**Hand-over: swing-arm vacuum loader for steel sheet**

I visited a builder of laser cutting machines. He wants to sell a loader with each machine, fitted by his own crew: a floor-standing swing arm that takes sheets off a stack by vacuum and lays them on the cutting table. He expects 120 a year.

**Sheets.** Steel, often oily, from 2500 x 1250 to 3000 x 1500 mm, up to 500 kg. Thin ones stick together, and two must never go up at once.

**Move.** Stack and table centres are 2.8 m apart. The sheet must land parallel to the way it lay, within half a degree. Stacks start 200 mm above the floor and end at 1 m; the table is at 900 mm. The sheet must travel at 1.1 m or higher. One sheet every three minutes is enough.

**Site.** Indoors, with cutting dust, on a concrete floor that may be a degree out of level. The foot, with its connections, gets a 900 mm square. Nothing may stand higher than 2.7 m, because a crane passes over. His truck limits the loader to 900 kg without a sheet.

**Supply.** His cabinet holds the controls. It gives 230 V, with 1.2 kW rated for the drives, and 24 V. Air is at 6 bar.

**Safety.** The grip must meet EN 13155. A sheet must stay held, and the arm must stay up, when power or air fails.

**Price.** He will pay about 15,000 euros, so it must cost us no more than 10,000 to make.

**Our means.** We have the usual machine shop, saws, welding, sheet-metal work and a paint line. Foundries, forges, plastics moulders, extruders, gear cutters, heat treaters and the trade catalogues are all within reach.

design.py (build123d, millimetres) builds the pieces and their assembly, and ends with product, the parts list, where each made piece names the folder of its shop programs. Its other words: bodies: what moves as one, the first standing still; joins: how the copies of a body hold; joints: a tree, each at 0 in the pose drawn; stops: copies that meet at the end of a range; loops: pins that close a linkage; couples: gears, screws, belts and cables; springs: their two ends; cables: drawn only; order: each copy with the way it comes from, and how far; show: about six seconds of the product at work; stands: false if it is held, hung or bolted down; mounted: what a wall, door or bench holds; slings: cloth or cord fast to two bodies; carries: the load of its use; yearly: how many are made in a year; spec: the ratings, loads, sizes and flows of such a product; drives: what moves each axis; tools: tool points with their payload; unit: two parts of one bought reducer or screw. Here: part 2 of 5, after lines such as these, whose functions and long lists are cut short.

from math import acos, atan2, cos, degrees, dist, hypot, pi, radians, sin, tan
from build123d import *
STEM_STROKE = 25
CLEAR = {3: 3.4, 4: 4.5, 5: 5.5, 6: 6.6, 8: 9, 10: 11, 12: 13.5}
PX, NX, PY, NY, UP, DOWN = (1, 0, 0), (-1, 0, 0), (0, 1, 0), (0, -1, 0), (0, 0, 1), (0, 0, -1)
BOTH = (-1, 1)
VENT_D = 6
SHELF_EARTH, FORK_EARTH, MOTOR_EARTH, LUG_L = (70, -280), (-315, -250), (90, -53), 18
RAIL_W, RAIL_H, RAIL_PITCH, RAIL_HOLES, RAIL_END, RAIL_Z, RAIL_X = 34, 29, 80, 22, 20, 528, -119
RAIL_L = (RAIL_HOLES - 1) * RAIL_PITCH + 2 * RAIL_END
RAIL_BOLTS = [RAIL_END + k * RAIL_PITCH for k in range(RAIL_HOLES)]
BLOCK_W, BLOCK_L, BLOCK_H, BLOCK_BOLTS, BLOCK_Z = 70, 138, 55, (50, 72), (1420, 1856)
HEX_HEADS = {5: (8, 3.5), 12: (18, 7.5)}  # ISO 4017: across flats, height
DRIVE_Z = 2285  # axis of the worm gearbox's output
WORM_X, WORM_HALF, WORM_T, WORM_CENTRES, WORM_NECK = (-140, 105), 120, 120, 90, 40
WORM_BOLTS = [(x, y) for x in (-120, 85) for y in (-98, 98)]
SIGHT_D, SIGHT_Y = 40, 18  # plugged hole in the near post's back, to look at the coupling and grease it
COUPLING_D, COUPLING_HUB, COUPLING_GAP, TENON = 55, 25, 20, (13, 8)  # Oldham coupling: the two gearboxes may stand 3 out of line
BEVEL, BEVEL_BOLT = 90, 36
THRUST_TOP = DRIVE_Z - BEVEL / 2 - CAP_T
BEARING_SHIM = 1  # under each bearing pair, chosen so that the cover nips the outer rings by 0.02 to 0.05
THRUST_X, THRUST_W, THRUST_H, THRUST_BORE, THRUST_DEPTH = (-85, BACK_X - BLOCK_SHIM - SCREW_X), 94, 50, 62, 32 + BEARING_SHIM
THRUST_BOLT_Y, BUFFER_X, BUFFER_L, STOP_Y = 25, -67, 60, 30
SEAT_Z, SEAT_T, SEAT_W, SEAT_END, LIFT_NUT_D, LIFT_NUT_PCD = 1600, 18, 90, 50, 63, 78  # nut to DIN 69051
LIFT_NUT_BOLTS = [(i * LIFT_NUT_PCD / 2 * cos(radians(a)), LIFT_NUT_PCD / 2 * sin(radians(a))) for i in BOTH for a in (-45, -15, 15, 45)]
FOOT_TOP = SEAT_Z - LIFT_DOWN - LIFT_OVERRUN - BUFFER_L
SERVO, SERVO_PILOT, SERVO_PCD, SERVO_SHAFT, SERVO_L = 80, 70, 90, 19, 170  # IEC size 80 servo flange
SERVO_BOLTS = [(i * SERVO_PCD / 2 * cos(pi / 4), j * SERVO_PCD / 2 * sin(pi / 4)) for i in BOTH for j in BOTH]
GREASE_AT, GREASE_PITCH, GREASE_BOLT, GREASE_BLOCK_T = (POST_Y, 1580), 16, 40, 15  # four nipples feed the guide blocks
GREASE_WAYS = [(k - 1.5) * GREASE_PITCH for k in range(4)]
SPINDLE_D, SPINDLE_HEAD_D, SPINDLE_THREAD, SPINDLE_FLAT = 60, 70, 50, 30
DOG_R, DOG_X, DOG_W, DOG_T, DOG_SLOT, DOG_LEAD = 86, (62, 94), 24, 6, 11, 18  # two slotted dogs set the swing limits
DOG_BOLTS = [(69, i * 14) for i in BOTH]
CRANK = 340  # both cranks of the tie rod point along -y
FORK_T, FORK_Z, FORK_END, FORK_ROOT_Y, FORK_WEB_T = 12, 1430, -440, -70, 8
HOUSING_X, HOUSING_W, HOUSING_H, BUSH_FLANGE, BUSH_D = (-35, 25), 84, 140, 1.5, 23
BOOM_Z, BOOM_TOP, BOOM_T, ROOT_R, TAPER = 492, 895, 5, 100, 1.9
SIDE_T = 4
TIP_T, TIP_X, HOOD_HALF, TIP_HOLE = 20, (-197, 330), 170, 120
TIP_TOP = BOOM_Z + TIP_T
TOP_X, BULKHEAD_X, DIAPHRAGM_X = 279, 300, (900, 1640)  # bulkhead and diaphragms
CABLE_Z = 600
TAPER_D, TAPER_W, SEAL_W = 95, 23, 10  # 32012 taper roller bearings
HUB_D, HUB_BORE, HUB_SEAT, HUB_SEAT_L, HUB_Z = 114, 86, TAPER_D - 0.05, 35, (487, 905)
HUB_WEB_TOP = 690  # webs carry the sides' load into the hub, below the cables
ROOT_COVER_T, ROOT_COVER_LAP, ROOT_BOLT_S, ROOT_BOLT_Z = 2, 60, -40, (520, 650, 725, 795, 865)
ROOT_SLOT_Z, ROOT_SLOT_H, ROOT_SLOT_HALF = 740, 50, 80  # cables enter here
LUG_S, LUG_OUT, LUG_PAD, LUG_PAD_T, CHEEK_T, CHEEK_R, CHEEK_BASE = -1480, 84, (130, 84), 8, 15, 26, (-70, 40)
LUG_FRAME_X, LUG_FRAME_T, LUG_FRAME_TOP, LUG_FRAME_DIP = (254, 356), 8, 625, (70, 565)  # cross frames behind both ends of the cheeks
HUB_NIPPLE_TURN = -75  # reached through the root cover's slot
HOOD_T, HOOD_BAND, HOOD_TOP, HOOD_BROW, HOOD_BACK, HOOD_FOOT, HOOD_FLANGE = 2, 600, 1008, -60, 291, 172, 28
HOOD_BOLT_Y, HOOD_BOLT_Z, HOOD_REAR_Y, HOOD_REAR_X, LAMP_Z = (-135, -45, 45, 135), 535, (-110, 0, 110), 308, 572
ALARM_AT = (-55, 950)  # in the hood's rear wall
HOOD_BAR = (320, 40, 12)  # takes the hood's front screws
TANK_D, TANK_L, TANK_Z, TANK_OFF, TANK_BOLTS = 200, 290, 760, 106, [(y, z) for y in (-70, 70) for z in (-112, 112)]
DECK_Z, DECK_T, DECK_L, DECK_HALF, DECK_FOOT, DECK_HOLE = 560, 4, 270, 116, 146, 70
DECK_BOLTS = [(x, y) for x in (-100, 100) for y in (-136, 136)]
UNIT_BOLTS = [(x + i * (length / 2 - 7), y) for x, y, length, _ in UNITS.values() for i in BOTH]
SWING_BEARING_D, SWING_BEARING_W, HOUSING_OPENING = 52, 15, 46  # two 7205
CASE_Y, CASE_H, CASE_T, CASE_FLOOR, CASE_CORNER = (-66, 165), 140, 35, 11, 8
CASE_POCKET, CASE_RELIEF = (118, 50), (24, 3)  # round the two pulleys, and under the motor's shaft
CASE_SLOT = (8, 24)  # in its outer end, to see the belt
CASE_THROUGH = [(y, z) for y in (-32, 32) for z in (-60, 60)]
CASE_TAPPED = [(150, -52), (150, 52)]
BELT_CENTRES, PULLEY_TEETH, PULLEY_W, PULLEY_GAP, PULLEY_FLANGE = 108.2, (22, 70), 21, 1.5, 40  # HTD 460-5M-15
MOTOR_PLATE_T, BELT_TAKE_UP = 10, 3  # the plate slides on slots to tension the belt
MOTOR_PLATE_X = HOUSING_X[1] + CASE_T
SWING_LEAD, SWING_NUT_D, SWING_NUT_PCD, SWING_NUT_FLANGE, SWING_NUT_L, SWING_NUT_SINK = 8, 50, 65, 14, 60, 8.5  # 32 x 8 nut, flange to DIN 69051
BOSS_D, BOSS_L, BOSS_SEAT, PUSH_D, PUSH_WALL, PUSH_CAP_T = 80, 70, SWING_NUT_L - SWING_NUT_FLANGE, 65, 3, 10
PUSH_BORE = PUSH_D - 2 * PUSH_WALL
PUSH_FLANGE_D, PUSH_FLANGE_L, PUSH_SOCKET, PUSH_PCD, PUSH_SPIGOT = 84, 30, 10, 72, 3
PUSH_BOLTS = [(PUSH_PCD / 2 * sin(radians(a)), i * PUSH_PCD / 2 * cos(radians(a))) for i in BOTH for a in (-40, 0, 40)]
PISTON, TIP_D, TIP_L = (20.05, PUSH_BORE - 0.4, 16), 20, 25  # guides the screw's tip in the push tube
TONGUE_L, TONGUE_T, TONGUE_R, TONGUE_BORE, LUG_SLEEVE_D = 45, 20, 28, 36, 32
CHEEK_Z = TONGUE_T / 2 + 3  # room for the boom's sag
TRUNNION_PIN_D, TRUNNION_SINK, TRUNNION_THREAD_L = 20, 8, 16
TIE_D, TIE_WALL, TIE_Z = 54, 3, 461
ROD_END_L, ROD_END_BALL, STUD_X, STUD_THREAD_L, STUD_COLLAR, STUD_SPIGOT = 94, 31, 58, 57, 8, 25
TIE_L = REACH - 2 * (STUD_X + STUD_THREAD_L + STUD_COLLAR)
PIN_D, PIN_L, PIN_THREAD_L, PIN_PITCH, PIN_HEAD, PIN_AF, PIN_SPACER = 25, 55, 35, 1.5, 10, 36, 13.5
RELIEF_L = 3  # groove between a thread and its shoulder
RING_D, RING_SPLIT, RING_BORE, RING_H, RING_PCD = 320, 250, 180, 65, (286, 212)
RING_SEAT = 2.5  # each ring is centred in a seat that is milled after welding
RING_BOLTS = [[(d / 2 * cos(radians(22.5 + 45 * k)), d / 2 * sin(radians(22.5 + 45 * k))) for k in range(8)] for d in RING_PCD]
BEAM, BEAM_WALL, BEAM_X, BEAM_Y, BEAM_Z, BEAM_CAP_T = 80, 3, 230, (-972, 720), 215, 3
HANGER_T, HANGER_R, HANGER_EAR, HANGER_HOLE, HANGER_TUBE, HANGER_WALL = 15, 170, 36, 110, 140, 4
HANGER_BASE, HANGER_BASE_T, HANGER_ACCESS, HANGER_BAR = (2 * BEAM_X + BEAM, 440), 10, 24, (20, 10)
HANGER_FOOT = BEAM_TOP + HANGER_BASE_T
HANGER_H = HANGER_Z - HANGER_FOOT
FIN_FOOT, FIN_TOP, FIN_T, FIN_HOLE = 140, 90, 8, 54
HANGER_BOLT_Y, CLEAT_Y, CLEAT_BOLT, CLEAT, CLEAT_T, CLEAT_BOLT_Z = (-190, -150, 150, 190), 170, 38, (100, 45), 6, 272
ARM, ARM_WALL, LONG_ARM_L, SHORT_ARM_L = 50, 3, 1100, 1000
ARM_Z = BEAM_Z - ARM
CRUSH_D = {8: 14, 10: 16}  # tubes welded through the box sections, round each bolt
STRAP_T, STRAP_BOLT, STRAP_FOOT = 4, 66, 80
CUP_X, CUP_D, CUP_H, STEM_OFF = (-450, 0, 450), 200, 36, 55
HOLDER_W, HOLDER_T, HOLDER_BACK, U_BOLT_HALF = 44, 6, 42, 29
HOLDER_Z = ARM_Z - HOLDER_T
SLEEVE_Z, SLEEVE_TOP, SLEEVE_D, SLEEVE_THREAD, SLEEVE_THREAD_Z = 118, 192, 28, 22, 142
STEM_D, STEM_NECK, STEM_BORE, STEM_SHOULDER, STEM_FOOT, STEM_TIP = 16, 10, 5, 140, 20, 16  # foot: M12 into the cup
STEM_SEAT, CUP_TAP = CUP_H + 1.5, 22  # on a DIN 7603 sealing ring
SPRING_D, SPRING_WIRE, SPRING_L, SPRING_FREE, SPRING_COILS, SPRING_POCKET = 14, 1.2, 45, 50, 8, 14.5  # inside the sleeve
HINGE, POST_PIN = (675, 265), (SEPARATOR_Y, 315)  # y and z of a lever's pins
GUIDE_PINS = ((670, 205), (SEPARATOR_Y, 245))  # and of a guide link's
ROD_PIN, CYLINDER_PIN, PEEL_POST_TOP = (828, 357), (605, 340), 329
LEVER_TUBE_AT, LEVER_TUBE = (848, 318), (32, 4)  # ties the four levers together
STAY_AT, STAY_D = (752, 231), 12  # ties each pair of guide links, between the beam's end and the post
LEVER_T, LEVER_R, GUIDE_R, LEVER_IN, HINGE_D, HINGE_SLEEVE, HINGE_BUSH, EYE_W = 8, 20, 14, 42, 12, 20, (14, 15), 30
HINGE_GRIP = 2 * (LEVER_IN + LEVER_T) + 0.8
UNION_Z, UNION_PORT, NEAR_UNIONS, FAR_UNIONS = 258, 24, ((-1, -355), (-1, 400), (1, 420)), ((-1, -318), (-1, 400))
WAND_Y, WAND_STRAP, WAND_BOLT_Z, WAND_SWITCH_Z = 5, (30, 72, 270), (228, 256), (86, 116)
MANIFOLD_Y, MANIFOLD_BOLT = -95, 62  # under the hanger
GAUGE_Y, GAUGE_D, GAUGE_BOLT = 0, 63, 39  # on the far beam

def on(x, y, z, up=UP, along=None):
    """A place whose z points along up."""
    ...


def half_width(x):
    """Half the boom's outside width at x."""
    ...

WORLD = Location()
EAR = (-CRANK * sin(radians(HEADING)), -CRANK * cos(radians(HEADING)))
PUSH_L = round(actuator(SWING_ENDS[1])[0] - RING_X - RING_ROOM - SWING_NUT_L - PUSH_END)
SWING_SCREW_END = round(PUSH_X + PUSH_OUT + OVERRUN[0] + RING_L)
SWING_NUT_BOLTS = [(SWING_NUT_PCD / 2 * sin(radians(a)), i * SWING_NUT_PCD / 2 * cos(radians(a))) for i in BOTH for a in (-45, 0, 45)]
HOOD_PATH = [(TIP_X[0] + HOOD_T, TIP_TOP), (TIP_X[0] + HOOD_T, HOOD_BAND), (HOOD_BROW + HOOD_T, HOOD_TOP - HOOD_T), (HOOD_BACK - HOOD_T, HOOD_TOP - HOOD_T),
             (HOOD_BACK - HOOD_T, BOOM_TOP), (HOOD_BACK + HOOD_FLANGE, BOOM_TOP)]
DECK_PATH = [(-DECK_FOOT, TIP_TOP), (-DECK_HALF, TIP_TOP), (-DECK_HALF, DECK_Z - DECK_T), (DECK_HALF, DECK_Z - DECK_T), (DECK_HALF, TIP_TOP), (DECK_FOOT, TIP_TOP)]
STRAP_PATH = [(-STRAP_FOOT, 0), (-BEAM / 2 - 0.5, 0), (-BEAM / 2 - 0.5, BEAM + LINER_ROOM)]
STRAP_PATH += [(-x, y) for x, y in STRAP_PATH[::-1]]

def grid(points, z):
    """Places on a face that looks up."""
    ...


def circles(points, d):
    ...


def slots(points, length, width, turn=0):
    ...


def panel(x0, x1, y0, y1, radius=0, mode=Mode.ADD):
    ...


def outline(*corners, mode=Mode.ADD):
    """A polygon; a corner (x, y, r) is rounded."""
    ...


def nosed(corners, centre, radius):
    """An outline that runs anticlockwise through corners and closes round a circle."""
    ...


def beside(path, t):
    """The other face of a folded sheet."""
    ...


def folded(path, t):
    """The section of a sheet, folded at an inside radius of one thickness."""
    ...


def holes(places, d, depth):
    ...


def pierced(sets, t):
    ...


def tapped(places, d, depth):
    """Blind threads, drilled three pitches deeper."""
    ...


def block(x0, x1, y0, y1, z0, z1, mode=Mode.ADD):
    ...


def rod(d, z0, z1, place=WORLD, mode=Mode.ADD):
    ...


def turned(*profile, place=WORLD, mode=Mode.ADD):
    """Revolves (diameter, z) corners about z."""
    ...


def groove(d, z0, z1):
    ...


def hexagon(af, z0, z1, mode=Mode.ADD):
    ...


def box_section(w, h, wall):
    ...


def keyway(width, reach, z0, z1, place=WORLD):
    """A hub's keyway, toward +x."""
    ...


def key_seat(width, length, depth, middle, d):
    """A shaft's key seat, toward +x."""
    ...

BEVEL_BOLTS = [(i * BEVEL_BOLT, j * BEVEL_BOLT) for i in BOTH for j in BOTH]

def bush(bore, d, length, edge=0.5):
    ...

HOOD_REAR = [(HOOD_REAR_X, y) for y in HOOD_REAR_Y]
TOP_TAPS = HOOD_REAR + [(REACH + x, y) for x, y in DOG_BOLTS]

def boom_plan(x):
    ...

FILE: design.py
def make_boom_top():
    with BuildPart() as piece:
        with BuildSketch():
            boom_plan(TOP_X)
            circles(TOP_TAPS, 5)
        extrude(amount=BOOM_T)
    return piece.part


def make_boom_bottom():
    with BuildPart() as piece:
        with BuildSketch():
            boom_plan(TIP_X[1])
        extrude(amount=BOOM_T)
    return piece.part


def make_tip_plate():
    side = [(TIP_X[0], HOOD_HALF, 3), (HOOD_FOOT, HOOD_HALF), (TIP_X[1], round(half_width(TIP_X[1]) + 1))]
    with BuildPart() as piece:
        with BuildSketch():
            outline(*side, *[(x, -y, *radius) for x, y, *radius in side[::-1]])
            circles([(0, 0)], TIP_HOLE)
            circles(RING_BOLTS[1], CLEAR[12])
            circles(DECK_BOLTS, 6)
        extrude(amount=TIP_T)
        rod(RING_SPLIT, 0, RING_SEAT, mode=Mode.SUBTRACT)
    return piece.part


def inside_half(x, t=BOOM_T):
    return round(half_width(x + t) - SIDE_T - 0.1, 1)


TANK_TAPS = [(y, TANK_Z + z) for y, z in TANK_BOLTS]


def make_bulkhead():
    with BuildPart() as piece:
        with BuildSketch():
            panel(-inside_half(BULKHEAD_X), inside_half(BULKHEAD_X), TIP_TOP, BOOM_TOP - BOOM_T, 8)
            panel(-50, 50, CABLE_Z - 30, CABLE_Z + 30, 25, Mode.SUBTRACT)
            circles([(0, TANK_Z)], 150)
            circles(TANK_TAPS, 5)
        extrude(amount=BOOM_T)
    return piece.part


def lug_frame(x, floor):
    half, (dip_half, dip) = inside_half(x, LUG_FRAME_T), LUG_FRAME_DIP
    side = [(half - 8, floor), (half, floor + 8), (half, LUG_FRAME_TOP), (half - 25, LUG_FRAME_TOP, 10), (dip_half, dip, 20)]
    with BuildPart() as piece:
        with BuildSketch():
            outline(*side, *[(-y, *rest) for y, *rest in side[::-1]])
        extrude(amount=LUG_FRAME_T)
    return piece.part


def make_front_lug_frame():
    return lug_frame(LUG_FRAME_X[0], TIP_TOP)


def make_rear_lug_frame():
    return lug_frame(LUG_FRAME_X[1], BOOM_Z + BOOM_T)


def diaphragm(x):
    half = inside_half(x)
    with BuildPart() as piece:
        with BuildSketch():
            panel(-half, half, BOOM_Z + BOOM_T, BOOM_TOP - BOOM_T, 8)
            panel(30 - half, half - 30, BOOM_Z + 55, BOOM_TOP - 55, 40, Mode.SUBTRACT)
        extrude(amount=BOOM_T)
    return piece.part


def make_middle_diaphragm():
    return diaphragm(DIAPHRAGM_X[0])


def make_root_diaphragm():
    return diaphragm(DIAPHRAGM_X[1])


HUB_L = HUB_Z[1] - HUB_Z[0]
HUB_MOUTH = [(HUB_SEAT + 2, 0), (HUB_SEAT, 1), (HUB_SEAT, HUB_SEAT_L), (HUB_BORE, HUB_SEAT_L)]
HUB_NIPPLE, HUB_WALL = Rot(0, 0, HUB_NIPPLE_TURN) * on(HUB_D / 2, 0, ROOT_SLOT_Z - HUB_Z[0], PX), (HUB_D - HUB_BORE) / 2


def make_hub():
    with BuildPart() as piece:
        turned((HUB_D, 0), (HUB_D, HUB_L), *[(d, HUB_L - z) for d, z in HUB_MOUTH], *HUB_MOUTH[::-1])
        holes([HUB_NIPPLE], 6, HUB_WALL + 1)
    return piece.part


def make_hub_web():
    with BuildPart() as piece:
        with BuildSketch():
            outline((HUB_D / 2, BOOM_Z + BOOM_T + 8), (HUB_D / 2 + 8, BOOM_Z + BOOM_T), (ROOT_R - SIDE_T, BOOM_Z + BOOM_T), (ROOT_R - SIDE_T, HUB_WEB_TOP), (HUB_D / 2, HUB_WEB_TOP))
        extrude(amount=BOOM_T)
    return piece.part


def make_swing_dog():
    with BuildPart() as piece:
        with BuildSketch():
            panel(*DOG_X, -DOG_W / 2, DOG_W / 2, 2)
            slots([(DOG_BOLTS[0][0], 0)], DOG_SLOT, 6, 90)
        extrude(amount=DOG_T)
    return piece.part


def make_root_cover():
    with BuildPart() as piece:
        with BuildSketch():
            Circle(ROOT_R + ROOT_COVER_T)
            Circle(ROOT_R, mode=Mode.SUBTRACT)
            edge = (2 * ROOT_R * sin(radians(TAPER)), 2 * ROOT_R * cos(radians(TAPER)))
            outline((0, 0), (edge[0], -edge[1]), (2 * ROOT_R, -edge[1]), (2 * ROOT_R, edge[1]), edge, mode=Mode.INTERSECT)
            for side in BOTH:
                with Locations(Rot(0, 0, -side * TAPER)):
                    panel(-ROOT_COVER_LAP, 0, side * ROOT_R, side * (ROOT_R + ROOT_COVER_T))
        extrude(amount=BOOM_TOP - BOOM_Z)
        holes([Rot(0, 0, -i * TAPER) * on(ROOT_BOLT_S, i * (ROOT_R + ROOT_COVER_T), z - BOOM_Z, (0, i, 0)) for i in BOTH for z in ROOT_BOLT_Z], CLEAR[4], ROOT_COVER_T)
        with BuildSketch(Plane.XY.offset(ROOT_SLOT_Z - ROOT_SLOT_H / 2 - BOOM_Z)):
            edge = (2 * ROOT_R * cos(radians(ROOT_SLOT_HALF)), 2 * ROOT_R * sin(radians(ROOT_SLOT_HALF)))
            outline((0, 0), (edge[0], -edge[1]), (2 * ROOT_R, -edge[1]), (2 * ROOT_R, edge[1]), edge)
        extrude(amount=ROOT_SLOT_H, mode=Mode.SUBTRACT)
    return piece.part


def make_lug_pad():
    with BuildPart() as piece:
        with BuildSketch():
            RectangleRounded(*LUG_PAD, 6)
        extrude(amount=LUG_PAD_T)
    return piece.part


def make_lug_cheek():
    with BuildPart() as piece:
        with BuildSketch():
            nosed([(x, LUG_OUT - LUG_PAD_T) for x in CHEEK_BASE[::-1]], (0, 0), CHEEK_R)
            circles([(0, 0)], PIN_D)
        extrude(amount=CHEEK_T)
    return piece.part


HOOD_BAR_TAPS = [(y, HOOD_BOLT_Z - TIP_TOP) for y in HOOD_BOLT_Y]


def make_hood_bar():
    with BuildPart() as piece:
        with BuildSketch():
            panel(-HOOD_BAR[0] / 2, HOOD_BAR[0] / 2, 0, HOOD_BAR[1])
            circles(HOOD_BAR_TAPS, 6)
        extrude(amount=HOOD_BAR[2])
    return piece.part


HOOD_HOLES = [([on(TIP_X[0], HOOD_BOLT_Z, y, NX) for y in HOOD_BOLT_Y], CLEAR[6]), ([on(TIP_X[0], LAMP_Z, 0, NX), on(HOOD_BACK, ALARM_AT[1], -ALARM_AT[0], PX)], 22.5),
              ([on(x, BOOM_TOP + HOOD_T, y, PY) for x, y in HOOD_REAR], CLEAR[5])]


def make_hood_wrap():
    with BuildPart() as piece:
        with BuildSketch():
            folded(HOOD_PATH, HOOD_T)
        extrude(amount=HOOD_HALF - HOOD_T, both=True)
        pierced(HOOD_HOLES, HOOD_T)
    return piece.part


def make_hood_side():
    rim = beside(HOOD_PATH, HOOD_T)
    with BuildPart() as piece:
        with BuildSketch():
            outline(rim[0], *[(*corner, 2 * HOOD_T) for corner in rim[1:4]], (HOOD_BACK, BOOM_TOP), (HOOD_FOOT, TIP_TOP))
        extrude(amount=HOOD_T)
    return piece.part


DECK_TAPS = [on(y, DECK_Z, x, PY) for x, y in UNIT_BOLTS]
DECK_HOLES = [([on(0, DECK_Z, 0, PY)], DECK_HOLE), ([on(y, TIP_TOP + DECK_T, x, PY) for x, y in DECK_BOLTS], CLEAR[6])]


def make_valve_deck():
    with BuildPart() as piece:
        with BuildSketch():
            folded(DECK_PATH, DECK_T)
        extrude(amount=DECK_L / 2, both=True)
        pierced(DECK_HOLES, DECK_T)
        holes(DECK_TAPS, 4, DECK_T)
    return piece.part


# ---------------------------------------------------------------- Made pieces: swing actuator and tie rod
HOUSING_L = HOUSING_X[1] - HOUSING_X[0]
HOUSING_PINS = [on(0, i * HOUSING_H / 2, -HOUSING_X[1], (0, i, 0)) for i in BOTH]
HOUSING_TAP, TRUNNION_TAP = 20, TRUNNION_SINK + TRUNNION_THREAD_L + 2
HOUSING_DEPTH = 2 * SWING_BEARING_W + BEARING_SHIM


def make_trunnion():
    with BuildPart() as piece:
        block(-HOUSING_W / 2, HOUSING_W / 2, -HOUSING_H / 2, HOUSING_H / 2, -HOUSING_L, 0)
        turned((0, 0), (SWING_BEARING_D + 1, 0), (SWING_BEARING_D, -0.5), (SWING_BEARING_D, -HOUSING_DEPTH), (HOUSING_OPENING, -HOUSING_DEPTH),
               (HOUSING_OPENING, -HOUSING_L), (0, -HOUSING_L), mode=Mode.SUBTRACT)
        tapped(grid(CASE_THROUGH, 0), 8, HOUSING_TAP)
        holes(HOUSING_PINS, TRUNNION_PIN_D, TRUNNION_SINK)
        tapped(HOUSING_PINS, 12, TRUNNION_TAP)
    return piece.part


def case_pocket(less=0):
    with BuildSketch() as shape:
        wrapped(*[((x, 0), d / 2 - less) for x, d in zip((0, BELT_CENTRES), CASE_POCKET)])
    return shape.sketch


def make_belt_case():
    with BuildPart() as piece:
        with BuildSketch():
            panel(*CASE_Y, -CASE_H / 2, CASE_H / 2, CASE_CORNER)
            circles([(0, 0)], HOUSING_OPENING)
            circles(CASE_THROUGH, CLEAR[8])
        extrude(amount=CASE_T)
        with BuildSketch(Plane.XY.offset(CASE_FLOOR)):
            add(case_pocket())
        extrude(amount=CASE_T, mode=Mode.SUBTRACT)
        holes([Pos(BELT_CENTRES, 0, CASE_FLOOR)], *CASE_RELIEF)
        block(BELT_CENTRES, CASE_Y[1], -CASE_SLOT[0] / 2, CASE_SLOT[0] / 2, CASE_T - CASE_SLOT[1], CASE_T, Mode.SUBTRACT)
        tapped(grid(CASE_TAPPED, CASE_T), 8, HOUSING_TAP)
    return piece.part


MOTOR_TAPS = [(BELT_CENTRES + x, y) for x, y in SERVO_BOLTS] + [MOTOR_EARTH]


def make_motor_plate():
    with BuildPart() as piece:
        with BuildSketch():
            panel(*CASE_Y, -CASE_H / 2, CASE_H / 2, CASE_CORNER)
            circles([(0, 0)], 38)
            circles([(BELT_CENTRES, 0)], SERVO_PILOT)
            slots(CASE_THROUGH + CASE_TAPPED, CLEAR[8] + BELT_TAKE_UP, CLEAR[8])
            circles(MOTOR_TAPS, 6)
        extrude(amount=MOTOR_PLATE_T)
    return piece.part


def pin_profile(d, length, thread, thread_l):
    """A shoulder pin below its head, from the tip up."""
    d -= 0.04
    return [(thread - 2, -length - thread_l), (thread, 1 - length - thread_l), (thread, -length), (d - 1, -length), (d, 0.5 - length), (d, 0)]


TRUNNION_PIN = (TRUNNION_PIN_D, TRUNNION_SINK + BUSH_FLANGE + FORK_T + 1.5, 12, TRUNNION_THREAD_L)
LINK_PIN = (PIN_D, PIN_L, 20, PIN_THREAD_L)
TRUNNION_AF, RELIEF_D = 30, {12: 9.4, 20: 17.7}


def shoulder_pin(af, d, length, thread, thread_l):
    with BuildPart() as piece:
        hexagon(af, 0, PIN_HEAD)
        turned((0, -length - thread_l), *pin_profile(d, length, thread, thread_l), (0, 0))
        groove(RELIEF_D[thread], -length - RELIEF_L, -length)
    return piece.part


def make_trunnion_pin():
    return shoulder_pin(TRUNNION_AF, *TRUNNION_PIN)


def make_link_pin():
    return shoulder_pin(PIN_AF, *LINK_PIN)


LINK_SPACER = (PIN_D + 0.1, 32, PIN_SPACER)


def make_link_spacer():
    return bush(*LINK_SPACER)


LUG_SLEEVE = (PIN_D + 0.1, LUG_SLEEVE_D - 0.05, 2 * CHEEK_Z)


def make_lug_sleeve():
    """The pin clamps it between the cheeks, and the tongue's bush runs on it."""
    return bush(*LUG_SLEEVE)


PUSH_FIT = PUSH_D + 0.3
BOSS_OUTSIDE = [(BOSS_D - 2, 0), (BOSS_D, 1), (BOSS_D, BOSS_L - 2), (BOSS_D - 4, BOSS_L)]
BOSS_INSIDE = [(SWING_NUT_D + 1, 0), (SWING_NUT_D, 0.5), (SWING_NUT_D, BOSS_SEAT), (PUSH_FIT, BOSS_SEAT), (PUSH_FIT, BOSS_L - 0.5), (PUSH_FIT + 1, BOSS_L)]
BOSS_TAPS, BOSS_TAP = [on(x, y, 0, DOWN) for x, y in SWING_NUT_BOLTS], 20


def make_nut_boss():
    with BuildPart() as piece:
        turned(*BOSS_OUTSIDE, *BOSS_INSIDE[::-1])
        tapped(BOSS_TAPS, 8, BOSS_TAP)
    return piece.part


def tube(d, wall, length, *vents):
    with BuildPart() as piece:
        with BuildSketch():
            Circle(d / 2)
            Circle(d / 2 - wall, mode=Mode.SUBTRACT)
        extrude(amount=length)
        for place, size in vents:
            holes([place], size, d / 4)
    return piece.part


PUSH_VENT, TIE_VENT = on(0, -PUSH_D / 2, PUSH_L - 40, NY), on(0, -TIE_D / 2, 80, NY)


def make_push_tube():
    return tube(PUSH_D, PUSH_WALL, PUSH_L, (PUSH_VENT, VENT_D))


PUSH_MOUTH = PUSH_BORE + 0.4
PUSH_FLANGE_OUTSIDE = [(PUSH_FLANGE_D - 4, 0), (PUSH_FLANGE_D, 2), (PUSH_FLANGE_D, PUSH_FLANGE_L - 0.5), (PUSH_FLANGE_D - 1, PUSH_FLANGE_L)]
PUSH_FLANGE_INSIDE = [(PUSH_FIT + 1, 0), (PUSH_FIT, 0.5), (PUSH_FIT, PUSH_SOCKET), (PUSH_MOUTH, PUSH_SOCKET), (PUSH_MOUTH, PUSH_FLANGE_L - 0.5), (PUSH_MOUTH + 1, PUSH_FLANGE_L)]
PUSH_TAPS, PUSH_TAP = grid(PUSH_BOLTS, PUSH_FLANGE_L), 12
PUSH_CAP_PROFILE = [(PUSH_MOUTH - 1.1, -PUSH_SPIGOT), (PUSH_MOUTH - 0.1, 0.5 - PUSH_SPIGOT), (PUSH_MOUTH - 0.1, 0), (PUSH_FLANGE_D, 0), (PUSH_FLANGE_D, PUSH_CAP_T - 1), (PUSH_FLANGE_D - 2, PUSH_CAP_T)]


def make_push_flange():
    with BuildPart() as piece:
        turned(*PUSH_FLANGE_OUTSIDE, *PUSH_FLANGE_INSIDE[::-1])
        tapped(PUSH_TAPS, 6, PUSH_TAP)
    return piece.part


def make_push_cap():
    with BuildPart() as piece:
        turned((0, -PUSH_SPIGOT), *PUSH_CAP_PROFILE, (0, PUSH_CAP_T))
        holes(grid(PUSH_BOLTS, PUSH_CAP_T), CLEAR[6], PUSH_CAP_T)
    return piece.part


def make_guide_piston():
    return bush(*PISTON)


def make_tongue():
    with BuildPart() as piece:
        with BuildSketch():
            nosed([(-TONGUE_L, TONGUE_R), (-TONGUE_L, -TONGUE_R)], (0, 0), TONGUE_R)
            circles([(0, 0)], TONGUE_BORE)
        extrude(amount=TONGUE_T)
    return piece.part


def make_tie_tube():
    return tube(TIE_D, TIE_WALL, TIE_L, (TIE_VENT, VENT_D))


STUD_FIT, STUD_L = TIE_D - 2 * TIE_WALL - 0.4, STUD_THREAD_L + STUD_COLLAR + STUD_SPIGOT
STUD_PROFILE = [(21, 0), (24, 1.5), (24, STUD_THREAD_L), (TIE_D - 4, STUD_THREAD_L), (TIE_D, STUD_THREAD_L + 2), (TIE_D, STUD_L - STUD_SPIGOT),
                (STUD_FIT, STUD_L - STUD_SPIGOT), (STUD_FIT, STUD_L - 1), (STUD_FIT - 2, STUD_L)]


def make_tie_stud():
    with BuildPart() as piece:
        turned((0, 0), *STUD_PROFILE, (0, STUD_L))
    return piece.part


def make_lh_tie_stud():
    """The same stud, with a left-hand thread."""
    return make_tie_stud()


# ---------------------------------------------------------------- Made pieces: hanger and frame
HANGER_SEAT = (RING_SPLIT - 4, RING_D + 0.1)
HANGER_TOOLING = [(0.9 * x, 0.9 * y) for x, y in RING_BOLTS[1][::2]]  # hold the hanger while its seat is milled


def make_hanger_top():
    spread = acos((HANGER_R - HANGER_EAR) / CRANK)
    flank = lambda x, r, side: (x + r * cos(spread), side * r * sin(spread))
    with BuildPart() as piece:
        with BuildSketch():
            with BuildLine(Rot(0, 0, degrees(atan2(EAR[1], EAR[0])))):
                ThreePointArc(flank(0, HANGER_R, 1), (-HANGER_R, 0), flank(0, HANGER_R, -1))
                Line(flank(0, HANGER_R, -1), flank(CRANK, HANGER_EAR, -1))
                ThreePointArc(flank(CRANK, HANGER_EAR, -1), (CRANK + HANGER_EAR, 0), flank(CRANK, HANGER_EAR, 1))
                Line(flank(CRANK, HANGER_EAR, 1), flank(0, HANGER_R, 1))
            make_face()
            circles([(0, 0)], HANGER_HOLE)
            circles([EAR], PIN_D)
            circles(RING_BOLTS[0], CLEAR[12])
            circles(HANGER_TOOLING, CLEAR[8])
        extrude(amount=HANGER_T)
        with BuildSketch(Plane.XY.offset(HANGER_T)):
            Circle(HANGER_SEAT[1] / 2)
            Circle(HANGER_SEAT[0] / 2, mode=Mode.SUBTRACT)
        extrude(amount=-RING_SEAT, mode=Mode.SUBTRACT)
    return piece.part


WAND_EXIT, WAND_EXIT_D = Rot(0, 0, 22.5) * on(-HANGER_TUBE / 2, 0, 45, NX), 20


def make_hanger_tube():
    return tube(HANGER_TUBE, HANGER_WALL, HANGER_H, (WAND_EXIT, WAND_EXIT_D))


def make_hanger_fin():
    with BuildPart() as piece:
        with BuildSketch():
            outline((0, 0), (FIN_FOOT, 0), (FIN_FOOT, 8), (FIN_TOP, HANGER_H), (0, HANGER_H))
            circles([(FIN_HOLE, HANGER_H / 2)], FIN_HOLE)
        extrude(amount=FIN_T / 2, both=True)
    return piece.part


HANGER_BOLTS = [(i * BEAM_X, y) for i in BOTH for y in HANGER_BOLT_Y]
MANIFOLD_TAPS = [(i * MANIFOLD_BOLT, MANIFOLD_Y) for i in BOTH]


def make_hanger_base():
    with BuildPart() as piece:
        with BuildSketch():
            Rectangle(*HANGER_BASE)
            circles([(0, 0)], HANGER_HOLE)
            circles(RING_BOLTS[0], HANGER_ACCESS)
            circles(HANGER_BOLTS, CLEAR[10])
            circles(MANIFOLD_TAPS, 6)
        extrude(amount=HANGER_BASE_T)
    return piece.part


def make_hanger_bar():
    with BuildPart() as piece:
        with BuildSketch():
            Rectangle(2 * BEAM_X - BEAM - 70, HANGER_BAR[0])
        extrude(amount=HANGER_BAR[1])
    return piece.part


def make_hanger_cleat():
    with BuildPart() as piece:
        with BuildSketch():
            panel(-CLEAT[0] / 2, CLEAT[0] / 2, HANGER_FOOT - CLEAT[1], HANGER_FOOT, 3)
            circles([(i * CLEAT_BOLT, CLEAT_BOLT_Z) for i in BOTH], CLEAR[8])
        extrude(amount=CLEAT_T)
    return piece.part


# A beam lies along its own z; its x is the frame's -x and its y points up.
BEAM_MID = BEAM_Z + BEAM / 2
CLEAT_BOLT_Y = [i * CLEAT_Y + j * CLEAT_BOLT for i in BOTH for j in BOTH]
BEAM_DOWN = [on(0, BEAM / 2, y, PY) for y in HANGER_BOLT_Y]
BEAM_ACROSS = [on(BEAM / 2, CLEAT_BOLT_Z - BEAM_MID, y, PX) for y in CLEAT_BOLT_Y]
BEAM_HINGE = [on(BEAM / 2, HINGE[1] - BEAM_MID, HINGE[0], PX)]
NEAR_TAPS, FAR_TAPS = ([on(-i * BEAM / 2, UNION_Z - BEAM_MID, y, (-i, 0, 0)) for i, y in unions] for unions in (NEAR_UNIONS, FAR_UNIONS))
NEAR_TAPS += [on(BEAM / 2, z - BEAM_MID, WAND_Y, PX) for z in WAND_BOLT_Z]
FAR_TAPS += [on(-BEAM / 2, 0, GAUGE_Y + i * GAUGE_BOLT, NX) for i in BOTH]


def beam(taps):
    with BuildPart() as piece:
        with BuildSketch(Plane.XY.offset(BEAM_Y[0])):
            box_section(BEAM, BEAM, BEAM_WALL)
        extrude(amount=BEAM_Y[1] - BEAM_Y[0])
        holes(BEAM_DOWN, CRUSH_D[10] + 0.2, BEAM)
        holes(BEAM_ACROSS, CRUSH_D[8] + 0.2, BEAM)
        holes(BEAM_HINGE, HINGE_SLEEVE + 0.2, BEAM)
        holes(taps, 3, BEAM_WALL)
    return piece.part


def make_near_beam():
    return beam(NEAR_TAPS)


def make_far_beam():
    return beam(FAR_TAPS)


CRUSH_TUBES = {name: (CRUSH_D[bolt], (CRUSH_D[bolt] - CLEAR[bolt]) / 2, length) for name, bolt, length in (("Hanger", 10, BEAM), ("Cleat", 8, BEAM), ("Strap", 8, ARM))}


def make_hanger_crush_tube():
    return tube(*CRUSH_TUBES["Hanger"])


def make_cleat_crush_tube():
    return tube(*CRUSH_TUBES["Cleat"])


def make_strap_crush_tube():
    return tube(*CRUSH_TUBES["Strap"])


def make_beam_cap():
    with BuildPart() as piece:
        with BuildSketch():
            RectangleRounded(BEAM, BEAM, 2 * BEAM_WALL)
        extrude(amount=BEAM_CAP_T)
    return piece.part


STRAP_BOLT_X = [i * BEAM_X + j * STRAP_BOLT for i in BOTH for j in BOTH]
ARM_HOLES = [on(0, ARM / 2, x, PY) for x in STRAP_BOLT_X]


def cross_arm(length, places):
    with BuildPart() as piece:
        with BuildSketch():
            box_section(ARM, ARM, ARM_WALL)
        extrude(amount=length / 2, both=True)
        if places:
            holes(places, CRUSH_D[8] + 0.2, ARM)
    return piece.part


def make_long_arm():
    return cross_arm(LONG_ARM_L, ARM_HOLES)


def make_short_arm():
    return cross_arm(SHORT_ARM_L, ARM_HOLES)


def make_separator_arm():
    return cross_arm(SHORT_ARM_L, [])


STRAP_HOLES = [([on(i * STRAP_BOLT, STRAP_T, 0, PY) for i in BOTH], CLEAR[8])]

def make_strap():
    with BuildPart() as piece:
        with BuildSketch():
            folded(STRAP_PATH, STRAP_T)
        extrude(amount=ARM / 2, both=True)
        pierced(STRAP_HOLES, STRAP_T)
    return piece.part


def make_cup_holder():
    with BuildPart() as piece:
        with BuildSketch():
            outline((HOLDER_W / 2, HOLDER_BACK, 6), (-HOLDER_W / 2, HOLDER_BACK, 6), (-HOLDER_W / 2, -STEM_OFF - HOLDER_W / 2, 20), (HOLDER_W / 2, -STEM_OFF - HOLDER_W / 2, 20))
            circles([(0, i * U_BOLT_HALF) for i in BOTH], CLEAR[8])
            circles([(0, -STEM_OFF)], SLEEVE_THREAD + 0.5)
        extrude(amount=HOLDER_T)
    return piece.part


# Sleeve and stem are drawn at their heights above the cup's lip.
SLEEVE_NOSE, SLEEVE_NECK, SLEEVE_STOP = SLEEVE_THREAD - 2, STEM_NECK + 0.2, STEM_SHOULDER + STEM_STROKE
SLEEVE_OUTSIDE = [(SLEEVE_NOSE - 1, SLEEVE_Z), (SLEEVE_NOSE, SLEEVE_Z + 0.5), (SLEEVE_NOSE, SLEEVE_THREAD_Z - 1), (SLEEVE_THREAD, SLEEVE_THREAD_Z), (SLEEVE_THREAD, ARM_Z),
                  (SLEEVE_D, ARM_Z), (SLEEVE_D, SLEEVE_TOP - 1), (SLEEVE_D - 2, SLEEVE_TOP)]
SLEEVE_INSIDE = [(STEM_D + 1, SLEEVE_Z), (STEM_D, SLEEVE_Z + 0.5), (STEM_D, SLEEVE_STOP), (SPRING_POCKET, SLEEVE_STOP), (SPRING_POCKET, STEM_SHOULDER + SPRING_L),
                 (SLEEVE_NECK, STEM_SHOULDER + SPRING_L), (SLEEVE_NECK, SLEEVE_TOP)]
STEM_PROFILE = [(10, STEM_SEAT - STEM_FOOT), (12, STEM_SEAT - STEM_FOOT + 1), (12, STEM_SEAT), (STEM_D - 0.06, STEM_SEAT), (STEM_D - 0.06, STEM_SHOULDER), (STEM_NECK, STEM_SHOULDER),
                (STEM_NECK, SLEEVE_TOP + STEM_TIP - 0.8), (STEM_NECK - 1.6, SLEEVE_TOP + STEM_TIP)]


def make_stem_sleeve():
    with BuildPart() as piece:
        turned(*SLEEVE_OUTSIDE, *SLEEVE_INSIDE[::-1])
    return piece.part


def make_stem():
    with BuildPart() as piece:
        turned(*STEM_PROFILE, (STEM_BORE, STEM_PROFILE[-1][1]), (STEM_BORE, STEM_PROFILE[0][1]))
        groove(RELIEF_D[12], STEM_SEAT - RELIEF_L, STEM_SEAT)
    return piece.part


def make_stem_spring():
    return tube(SPRING_D, SPRING_WIRE, SPRING_L)


def wrapped(*discs):
    """An outline drawn tight round discs (centre, radius), which are listed anticlockwise."""
    def tangent(first, second):
        (a, ra), (b, rb) = first, second
        out = (Vector(b) - Vector(a)).normalized().rotate(Axis.Z, -degrees(acos((ra - rb) / dist(a, b))))
        return Vector(a) + out * ra, Vector(b) + out * rb, out

    flanks = [tangent(a, b) for a, b in zip(discs, discs[1:] + discs[:1])]
    with BuildSketch() as shape:
        with BuildLine():
            for (start, end, out), (following, _, _) in zip(flanks, flanks[1:] + flanks[:1]):
                Line(start, end)
                TangentArc(end, following, tangent=out.rotate(Axis.Z, 90))
        make_face()
    add(shape.sketch)


LEVER_PINS = [HINGE, POST_PIN, ROD_PIN]


def make_lever():
    with BuildPart() as piece:
        with BuildSketch():
            wrapped((HINGE, LEVER_R), (LEVER_TUBE_AT, LEVER_TUBE[0] / 2 + LEVER_T + 0.5), (ROD_PIN, LEVER_R - 4))
            circles(LEVER_PINS, HINGE_D)
            circles([LEVER_TUBE_AT], LEVER_TUBE[0] + 0.3)
        extrude(amount=LEVER_T)
    return piece.part


LEVER_TUBE_L = 2 * (BEAM_X + LEVER_IN + LEVER_T + 5)


def make_lever_tube():
    return tube(*LEVER_TUBE, LEVER_TUBE_L)


def make_guide_link():
    with BuildPart() as piece:
        with BuildSketch():
            wrapped(*[(pin, GUIDE_R) for pin in GUIDE_PINS])
            circles(GUIDE_PINS, HINGE_D)
        extrude(amount=LEVER_T)
    return piece.part


def make_link_stay():
    with BuildPart() as piece:
        rod(STAY_D, -LEVER_IN, LEVER_IN)
    return piece.part


PEEL_POST_HOLES = [on(ARM / 2, 0, z, PX) for _, z in (POST_PIN, GUIDE_PINS[1])]


def make_peel_post():
    with BuildPart() as piece:
        with BuildSketch(Plane.XY.offset(HOLDER_Z)):
            box_section(ARM, ARM, ARM_WALL)
        extrude(amount=PEEL_POST_TOP - HOLDER_Z)
        holes(PEEL_POST_HOLES, HINGE_SLEEVE + 0.2, ARM)
    return piece.part


def make_post_cap():
    with BuildPart() as piece:
        with BuildSketch():
            RectangleRounded(ARM, ARM, 2 * ARM_WALL)
        extrude(amount=BEAM_CAP_T)
    return piece.part


def make_cylinder_lug():
    with BuildPart() as piece:
        with BuildSketch():
            nosed([(CYLINDER_PIN[0] + 9, BEAM_MID), (CYLINDER_PIN[0] + 43, BEAM_MID)], CYLINDER_PIN, 18)
            circles([CYLINDER_PIN], HINGE_D)
        extrude(amount=LEVER_T)
    return piece.part


HINGE_TUBE = (HINGE_BUSH[0], HINGE_SLEEVE, 2 * LEVER_IN - 2)
EYE_SPACER = (HINGE_D + 0.2, HINGE_SLEEVE, (BEAM - EYE_W) / 2 - 0.2)
HINGE_HEAD, HINGE_GROOVE = (18, 4), (9, 1.15)  # groove for a DIN 6799 size 9 clip
HINGE_PIN_L = HINGE_GRIP + HINGE_GROOVE[1] + 4
HINGE_PROFILE = [(HINGE_D - 2.06, -HINGE_PIN_L), (HINGE_D - 0.06, 1 - HINGE_PIN_L), (HINGE_D - 0.06, 0), (HINGE_HEAD[0], 0), (HINGE_HEAD[0], HINGE_HEAD[1])]


def make_hinge_sleeve():
    return bush(*HINGE_TUBE)


def make_eye_spacer():
    return bush(*EYE_SPACER)


def make_hinge_pin():
    with BuildPart() as piece:
        turned((0, -HINGE_PIN_L), *HINGE_PROFILE, (0, HINGE_HEAD[1]))
        groove(HINGE_GROOVE[0], -HINGE_GRIP - HINGE_GROOVE[1], -HINGE_GRIP)
    return piece.part


WAND_TAPS = [(0, z) for z in WAND_SWITCH_Z]


def make_wand_strap():
    width, low, high = WAND_STRAP
    with BuildPart() as piece:
        with BuildSketch():
            panel(-width / 2, width / 2, low, high, 4)
            circles([(0, z) for z in WAND_BOLT_Z], 4)
            circles(WAND_TAPS, 4)
        extrude(amount=STRAP_T)
    return piece.part


# ---------------------------------------------------------------- Bought pieces: fasteners
def make_cap_screw(d, length):
    """ISO 4762."""
    head, socket = {3: (5.5, 2.5), 4: (7, 3), 5: (8.5, 4), 6: (10, 5), 8: (13, 6), 10: (16, 8), 12: (18, 10)}[d]
    with BuildPart() as piece:
        turned((0, -length), (d - 1.2, -length), (d, 0.6 - length), (d, 0), (head, 0), (head, 0.9 * d), (head - 0.18 * d, d), (0, d))
        hexagon(socket, 0.45 * d, d, Mode.SUBTRACT)
    return piece.part


def make_button_screw(d, length):
    """ISO 7380."""
    head, height, socket = {4: (7.6, 2.2, 2.5), 5: (9.5, 2.75, 3), 6: (10.5, 3.3, 4)}[d]
    with BuildPart() as piece:
        turned((0, -length), (d - 1.2, -length), (d, 0.6 - length), (d, 0), (head, 0), (head, 0.15 * height), (0.9 * head, 0.4 * height), (0.5 * head, height), (0, height))
        hexagon(socket, 0.4 * height, height, Mode.SUBTRACT)
    return piece.part


def make_nut(d, af, height):
    with BuildPart() as piece:
        hexagon(af, 0, height)
        rod(d, 0, height, mode=Mode.SUBTRACT)
    return piece.part


def make_lock_nut(d, af, height, overall):
    """ISO 10511, with a nylon insert."""
    with BuildPart() as piece:
        hexagon(af, 0, height)
        turned((0, height), (0.94 * af, height), (0.8 * af, overall), (0, overall))
        rod(d, 0, overall, mode=Mode.SUBTRACT)
    return piece.part


def make_hex_bolt(d, length):
    """ISO 4017."""
    af, height = HEX_HEADS[d]
    with BuildPart() as piece:
        hexagon(af, 0, height)
        turned((0, -length), (d - 1.2, -length), (d, 0.6 - length), (d, 0), (0, 0))
    return piece.part


NIPPLE_THREAD = 5.5


def nipple_head(place=WORLD):
    turned((0, 0), (7.5, 0), (7.5, 3), (4.5, 4), (4.5, 5.5), (6.5, 7.5), (6.5, 8.5), (4, 10.5), (0, 10.5), place=place)


def make_grease_nipple():
    """DIN 71412 A, M6 x 1."""
    with BuildPart() as piece:
        nipple_head()
        hexagon(7, 0, 3)
        rod(6, -NIPPLE_THREAD, 0)
    return piece.part


def make_grease_block():
    """It lies along y; its lines leave at the back."""
    with BuildPart() as piece:
        block(-10, 10, -GREASE_BOLT - 8, GREASE_BOLT + 8, 0, GREASE_BLOCK_T)
        for y in GREASE_WAYS:
            nipple_head(Pos(0, y, GREASE_BLOCK_T))
        holes(grid([(0, i * GREASE_BOLT) for i in BOTH], GREASE_BLOCK_T), CLEAR[5], GREASE_BLOCK_T)
    return piece.part


def make_sight_plug():
    with BuildPart() as piece:
        turned((0, 2), (SIGHT_D + 6, 2), (SIGHT_D + 8, 0), (SIGHT_D + 0.4, 0), (SIGHT_D + 0.4, -7), (SIGHT_D - 1, -9), (SIGHT_D - 5, -9), (SIGHT_D - 5, 0), (0, 0))
    return piece.part


def make_ring(bore, d, length):
    """Washers, bearing rings and buffers."""
    with BuildPart() as piece:
        turned((bore, 0), (d, 0), (d, length), (bore, length))
    return piece.part


def make_set_screw(d, length):
    """ISO 4026."""
    with BuildPart() as piece:
        turned((0, -length), (0.76 * d, -length), (d, 0.12 * d - length), (d, 0), (0, 0))
        hexagon(d / 2, -0.39 * length, 0, Mode.SUBTRACT)
    return piece.part


def make_slotted_nut(thread, d, height):
    """DIN 981."""
    with BuildPart() as piece:
        turned((thread, 0), (d - 6, 0), (d, 2), (d, height), (thread, height))
        with PolarLocations(d / 2, 4):
            Box(4, 5, 2 * height, mode=Mode.SUBTRACT)
    return piece.part


def make_key(width, height, length):
    """DIN 6885 A; its length lies along x."""
    with BuildPart() as piece:
        with BuildSketch():
            SlotOverall(length, width)
        extrude(amount=height)
    return piece.part


def make_e_clip():
    """DIN 6799 size 9, open toward +x."""
    with BuildPart() as piece:
        with BuildSketch():
            Circle(9.25)
            Circle(4.5, mode=Mode.SUBTRACT)
            panel(0, 10, -3.8, 3.8, mode=Mode.SUBTRACT)
        extrude(amount=1.1)
    return piece.part


U_BOLT_TIP = -ARM - 18


def make_u_bolt():
    with BuildPart() as piece:
        with BuildLine(Plane.YZ) as path:
            FilletPolyline((-U_BOLT_HALF, U_BOLT_TIP), (-U_BOLT_HALF, 4), (U_BOLT_HALF, 4), (U_BOLT_HALF, U_BOLT_TIP), radius=9)
        with BuildSketch(Plane((0, -U_BOLT_HALF, U_BOLT_TIP))):
            Circle(4)
        sweep(path=path.line)
    return piece.part


BUSH_PRESS = 0.06


def make_flanged_bush():
    with BuildPart() as piece:
        turned((TRUNNION_PIN_D, -10), (BUSH_D + BUSH_PRESS, -10), (BUSH_D + BUSH_PRESS, 0), (30, 0), (30, BUSH_FLANGE), (TRUNNION_PIN_D, BUSH_FLANGE))
    return piece.part


def make_hub_seal():
    """Its lip faces +z."""
    with BuildPart() as piece:
        turned((SPINDLE_HEAD_D + 3, 0), (TAPER_D + 0.2, 0), (TAPER_D + 0.2, SEAL_W), (SPINDLE_HEAD_D + 3, SEAL_W), (SPINDLE_HEAD_D - 0.8, SEAL_W - 3))
    return piece.part


def make_tube_plug():
    with BuildPart() as piece:
        with BuildSketch():
            RectangleRounded(ARM, ARM, 2 * ARM_WALL)
        extrude(amount=5)
        with BuildSketch():
            box_section(ARM - 2 * ARM_WALL, ARM - 2 * ARM_WALL, 2)
        extrude(amount=-14)
    return piece.part


def make_round_plug():
    outer, bore = LEVER_TUBE[0], LEVER_TUBE[0] - 2 * LEVER_TUBE[1]
    with BuildPart() as piece:
        turned((0, 4), (outer - 3, 4), (outer, 2.5), (outer, 0), (bore, 0), (bore, -10), (bore - 1, -12), (bore - 4, -12), (bore - 4, 0), (0, 0))
    return piece.part


# ---------------------------------------------------------------- Bought pieces: guides, screws and gearboxes
def rail_section(play=0.0):
    side = [(RAIL_W / 2, 0), (RAIL_W / 2, 10), (RAIL_W / 2 - 4, 14), (RAIL_W / 2 - 4, 19), (RAIL_W / 2, 23), (RAIL_W / 2, RAIL_H - 2), (RAIL_W / 2 - 2, RAIL_H)]
    side = [(y + play, z + play * (z > 25)) for y, z in side]
    return side + [(-y, z) for y, z in side[::-1]]


def make_rail():
    with BuildPart() as piece:
        with BuildSketch(Plane.YZ):
            outline(*rail_section())
        extrude(amount=RAIL_L)
        places = grid([(x, 0) for x in RAIL_BOLTS], RAIL_H)
        holes(places, CLEAR[8], RAIL_H)
        holes(places, 14, 12)
    return piece.part


BLOCK_TAPS = [(i * BLOCK_BOLTS[1] / 2, j * BLOCK_BOLTS[0] / 2) for i in BOTH for j in BOTH]


def make_guide_block():
    with BuildPart() as piece:
        block(-53, 53, -BLOCK_W / 2, BLOCK_W / 2, 7.5, BLOCK_H)
        block(-BLOCK_L / 2, BLOCK_L / 2, 1 - BLOCK_W / 2, BLOCK_W / 2 - 1, 8, BLOCK_H - 6)
        with BuildSketch(Plane.YZ):
            outline(*rail_section(0.04))
        extrude(amount=BLOCK_L, both=True, mode=Mode.SUBTRACT)
        holes(grid(BLOCK_TAPS, BLOCK_H), 8, 12)
    return piece.part


LIFT_SCREW_FOOT, LIFT_SHOULDER = FOOT_TOP - 8, THRUST_TOP - THRUST_DEPTH + BEARING_SHIM
LIFT_NIPPLE, NIPPLE_TAP = on(46.5, 0, -9, PX), 7


def make_lift_screw():
    top = DRIVE_Z + 40
    with BuildPart() as piece:
        turned((0, LIFT_SCREW_FOOT - 20), (28, LIFT_SCREW_FOOT - 20), (30.012, LIFT_SCREW_FOOT - 19), (30.012, LIFT_SCREW_FOOT), (40, LIFT_SCREW_FOOT), (40, LIFT_SHOULDER),
               (30, LIFT_SHOULDER), (30, THRUST_TOP + 12), (19.98, THRUST_TOP + 12), (19.98, top - 1), (18, top), (0, top))
        key_seat(6, 20, 3.5, DRIVE_Z - 30, 20)
    return piece.part


def make_lift_nut():
    with BuildPart() as piece:
        turned((40.1, -48), (58, -48), (58, -18), (93, -18), (93, 0), (LIFT_NUT_D - 0.03, 0), (LIFT_NUT_D - 0.03, 74), (LIFT_NUT_D - 2, 75), (40.1, 75))
        block(-50, 50, -35, 35, -50, 80, Mode.INTERSECT)
        holes(grid(LIFT_NUT_BOLTS, 0), CLEAR[8], 18)
        holes([LIFT_NIPPLE], 6, NIPPLE_TAP)
    return piece.part


def make_buffer():
    with BuildPart() as piece:
        turned((0, -20), (10, -20), (10, 0), (36, 0), (36, BUFFER_L - 6), (28, BUFFER_L), (0, BUFFER_L))
    return piece.part


def make_bevel_case():
    with BuildPart() as piece:
        with BuildSketch():
            RectangleRounded(BEVEL, BEVEL, 5)
            circles(BEVEL_BOLTS, CLEAR[8])
        extrude(amount=BEVEL / 2, both=True)
        Box(62, 62, 62, mode=Mode.SUBTRACT)
        rod(32.1, -BEVEL / 2, 0, mode=Mode.SUBTRACT)
        rod(22, 0, BEVEL / 2 - 2, mode=Mode.SUBTRACT)
        rod(32.1, 0, BEVEL / 2, on(0, 0, 0, NY), Mode.SUBTRACT)
    return piece.part


def make_bevel_gear():
    """A mitre gear on its hollow shaft; the apex is at the origin."""
    with BuildPart() as piece:
        turned((20, 21), (41, 21), (60, 30.5), (32, 30.5), (32, BEVEL / 2), (20, BEVEL / 2))
        keyway(6.04, 12.8, 0, BEVEL)
    return piece.part


COUPLING_SCREW = on(0, 18, -COUPLING_GAP / 2 - 10, PY)


def tenon(turn, z0, z1, play=0.0, mode=Mode.ADD):
    with Locations(Rot(0, 0, turn)):
        block(-COUPLING_D, COUPLING_D, -TENON[0] / 2 - play, TENON[0] / 2 + play, z0, z1, mode)


def make_coupling_hub():
    """The middle of the coupling is at the origin."""
    face = -COUPLING_GAP / 2
    back = face - COUPLING_HUB
    with BuildPart() as piece:
        rod(COUPLING_D, back, face)
        tenon(45, face, face + TENON[1])
        rod(COUPLING_D, back, 0, mode=Mode.INTERSECT)
        rod(20, back, 0, mode=Mode.SUBTRACT)
        keyway(6.04, 12.8, back, face)
        rod(5, -10, 10, COUPLING_SCREW, Mode.SUBTRACT)
    return piece.part


def make_coupling_spider():
    """The disc that slides on both tenons."""
    half = COUPLING_GAP / 2
    with BuildPart() as piece:
        rod(COUPLING_D, -half, half)
        for side in BOTH:
            tenon(-45 * side, side * (half - TENON[1] - 0.2), side * half, 0.01, Mode.SUBTRACT)
    return piece.part


WORM_INPUT_AT = on(-WORM_CENTRES, -WORM_HALF - WORM_NECK, WORM_T / 2, PY)


def make_worm_case():
    (left, right), half = WORM_X, WORM_HALF
    with BuildPart() as piece:
        for z in (0, WORM_T - 14):
            with BuildSketch(Plane.XY.offset(z)):
                panel(left, right, -half, half, 8)
                panel(-85, 52, half - 12, half, mode=Mode.SUBTRACT)
                panel(right - 12, right, -66, 66, mode=Mode.SUBTRACT)
            extrude(amount=14)
        with BuildSketch():
            Circle(92)
            panel(left, 0, -66, 66)
            panel(-108, 60, -half, half - 12, 8)
        extrude(amount=WORM_T)
        rod(74, 12, WORM_NECK + 50, WORM_INPUT_AT)
        with BuildSketch(Plane(WORM_INPUT_AT)):
            RectangleRounded(94, 94, 8)
        extrude(amount=14)
        rod(120, WORM_T, WORM_T + 3)
        with BuildSketch(Plane.XY.offset(WORM_T)):
            Circle(91)
            Circle(72, mode=Mode.SUBTRACT)
            with PolarLocations(82, 8, 22.5):
                Circle(5, mode=Mode.SUBTRACT)
        extrude(amount=4)
        rod(150, 35, WORM_T - 35, mode=Mode.SUBTRACT)
        rod(50.1, 0, WORM_T + 3, mode=Mode.SUBTRACT)
        rod(35, 0, WORM_NECK + half + 70, WORM_INPUT_AT, Mode.SUBTRACT)
        rod(SERVO_PILOT, 0, 4, WORM_INPUT_AT, Mode.SUBTRACT)
        holes([WORM_INPUT_AT * on(x, y, 0, DOWN) for x, y in SERVO_BOLTS], 6, 14)
        holes(grid(WORM_BOLTS, WORM_T), CLEAR[10], WORM_T)
        holes(grid(WORM_BOLTS, WORM_T), 17, 4)
    return piece.part


def make_worm_wheel():
    with BuildPart() as piece:
        turned((35, -2), (50, -2), (50, 38), (144, 38), (144, WORM_T - 38), (50, WORM_T - 38), (50, WORM_T + 2), (35, WORM_T + 2))
        keyway(10.04, 20.8, -2, WORM_T + 2)
    return piece.part


def make_worm():
    with BuildPart() as piece:
        rod(34.9, 5, WORM_NECK + WORM_HALF + 68)
        rod(SERVO_SHAFT + 0.02, 0, 40, mode=Mode.SUBTRACT)
        keyway(6.04, 12.3, 0, 40)
    return piece.part


SERVO_PLUGS = (-112, -156)  # power with brake, encoder


def make_servo_case():
    with BuildPart() as piece:
        with BuildSketch():
            RectangleRounded(SERVO, SERVO, 5)
            circles(SERVO_BOLTS, CLEAR[6])
        extrude(amount=-8)
        for top, bottom, size in ((-8, -100, SERVO), (-100, -102, SERVO - 4), (-102, -142, SERVO)):  # stator, joint, brake
            with BuildSketch(Plane.XY.offset(top)):
                Rectangle(size, size)
                with GridLocations(SERVO, SERVO, 2, 2):
                    RectangleRounded(30, 30, 7, mode=Mode.SUBTRACT)
            extrude(amount=bottom - top)
        turned((0, -142), (72, -142), (72, 8 - SERVO_L), (58, -SERVO_L), (0, -SERVO_L))  # encoder
        rod(SERVO_PILOT - 0.03, 0, 3)
        for z in SERVO_PLUGS:
            block(25, 56, -11, 11, z - 10, z + 10)
        rod(46, -96, -14, mode=Mode.SUBTRACT)
        rod(SERVO_SHAFT + 0.1, -156, 3, mode=Mode.SUBTRACT)
    return piece.part


def make_servo_rotor():
    with BuildPart() as piece:
        rod(SERVO_SHAFT, -155, 35)
        rod(45, -95.9, -14.1)
        block(0, 12, -3, 3, 12, 32)
    return piece.part


SET_SCREW_L = 5
SET_SCREW = on(0, SERVO_SHAFT / 2 + SET_SCREW_L, PULLEY_W / 2, PY)  # in the small pulley, square to its key


def make_pulley(teeth, bore, key, hub):
    """HTD 5M; the hub reaches down from z = 0."""
    with BuildPart() as piece:
        with BuildSketch():
            Circle(pulley_radius(teeth))
            with PolarLocations(pulley_radius(teeth) - 0.5, teeth):
                Circle(1.5, mode=Mode.SUBTRACT)
        extrude(amount=PULLEY_W)
        if hub:
            rod(34, -hub, 0)
        else:
            rod(PULLEY_FLANGE, 0, 2)
            rod(PULLEY_FLANGE, PULLEY_W - 2, PULLEY_W)
            rod(4, -8, 6, SET_SCREW, Mode.SUBTRACT)
        rod(bore, -hub, PULLEY_W, mode=Mode.SUBTRACT)
        keyway(*key, -hub, PULLEY_W)
    return piece.part


def pulley_radius(teeth):
    return teeth * 5 / (2 * pi) - 0.57


def make_belt():
    with BuildPart() as piece:
        with BuildSketch():
            for more, mode in ((1.7, Mode.ADD), (0, Mode.SUBTRACT)):
                small, large = (pulley_radius(teeth) + more for teeth in PULLEY_TEETH)
                turn = acos((large - small) / BELT_CENTRES)
                a, b = (large * cos(turn), large * sin(turn)), (BELT_CENTRES + small * cos(turn), small * sin(turn))
                with BuildLine():
                    ThreePointArc(a, (-large, 0), (a[0], -a[1]))
                    Line((a[0], -a[1]), (b[0], -b[1]))
                    ThreePointArc((b[0], -b[1]), (BELT_CENTRES + small, 0), b)
                    Line(b, a)
                make_face(mode=mode)
        extrude(amount=15)
    return piece.part


PULLEY_X = MOTOR_PLATE_X - PULLEY_GAP - PULLEY_W
SWING_JOURNAL = HOUSING_X[1] - 2 * SWING_BEARING_W


def make_swing_screw():
    tip = SWING_SCREW_END + TIP_L
    with BuildPart() as piece:
        turned((0, SWING_JOURNAL - 12), (23, SWING_JOURNAL - 12), (25, SWING_JOURNAL - 11), (25, PULLEY_X + PULLEY_W), (32, PULLEY_X + PULLEY_W), (32, SWING_SCREW_END),
               (TIP_D, SWING_SCREW_END), (TIP_D, tip - 1), (TIP_D - 2, tip), (0, tip))
        key_seat(8, 20, 4, PULLEY_X + 8, 25)
    return piece.part


SWING_NIPPLE = on(BOSS_D / 2, 0, SWING_NUT_FLANGE / 2, PX)


def make_swing_nut():
    with BuildPart() as piece:
        turned((32.1, 0), (BOSS_D, 0), (BOSS_D, SWING_NUT_FLANGE), (SWING_NUT_D - 0.04, SWING_NUT_FLANGE), (SWING_NUT_D - 0.04, SWING_NUT_L - 1), (SWING_NUT_D - 2, SWING_NUT_L), (32.1, SWING_NUT_L))
        holes(grid(SWING_NUT_BOLTS, SWING_NUT_FLANGE), CLEAR[8], SWING_NUT_FLANGE)
        holes(BOSS_TAPS, 14, SWING_NUT_SINK)
        holes([SWING_NIPPLE], 6, NIPPLE_TAP)
    return piece.part


def make_foot_outer_ring():
    """6206; it floats in its block, so that the screw can stretch."""
    with BuildPart() as piece:
        turned((THRUST_BORE, 0), (THRUST_BORE, 16), (46.1, 16), (46.1, 12), (54.1, 8), (46.1, 4), (46.1, 0))
    return piece.part
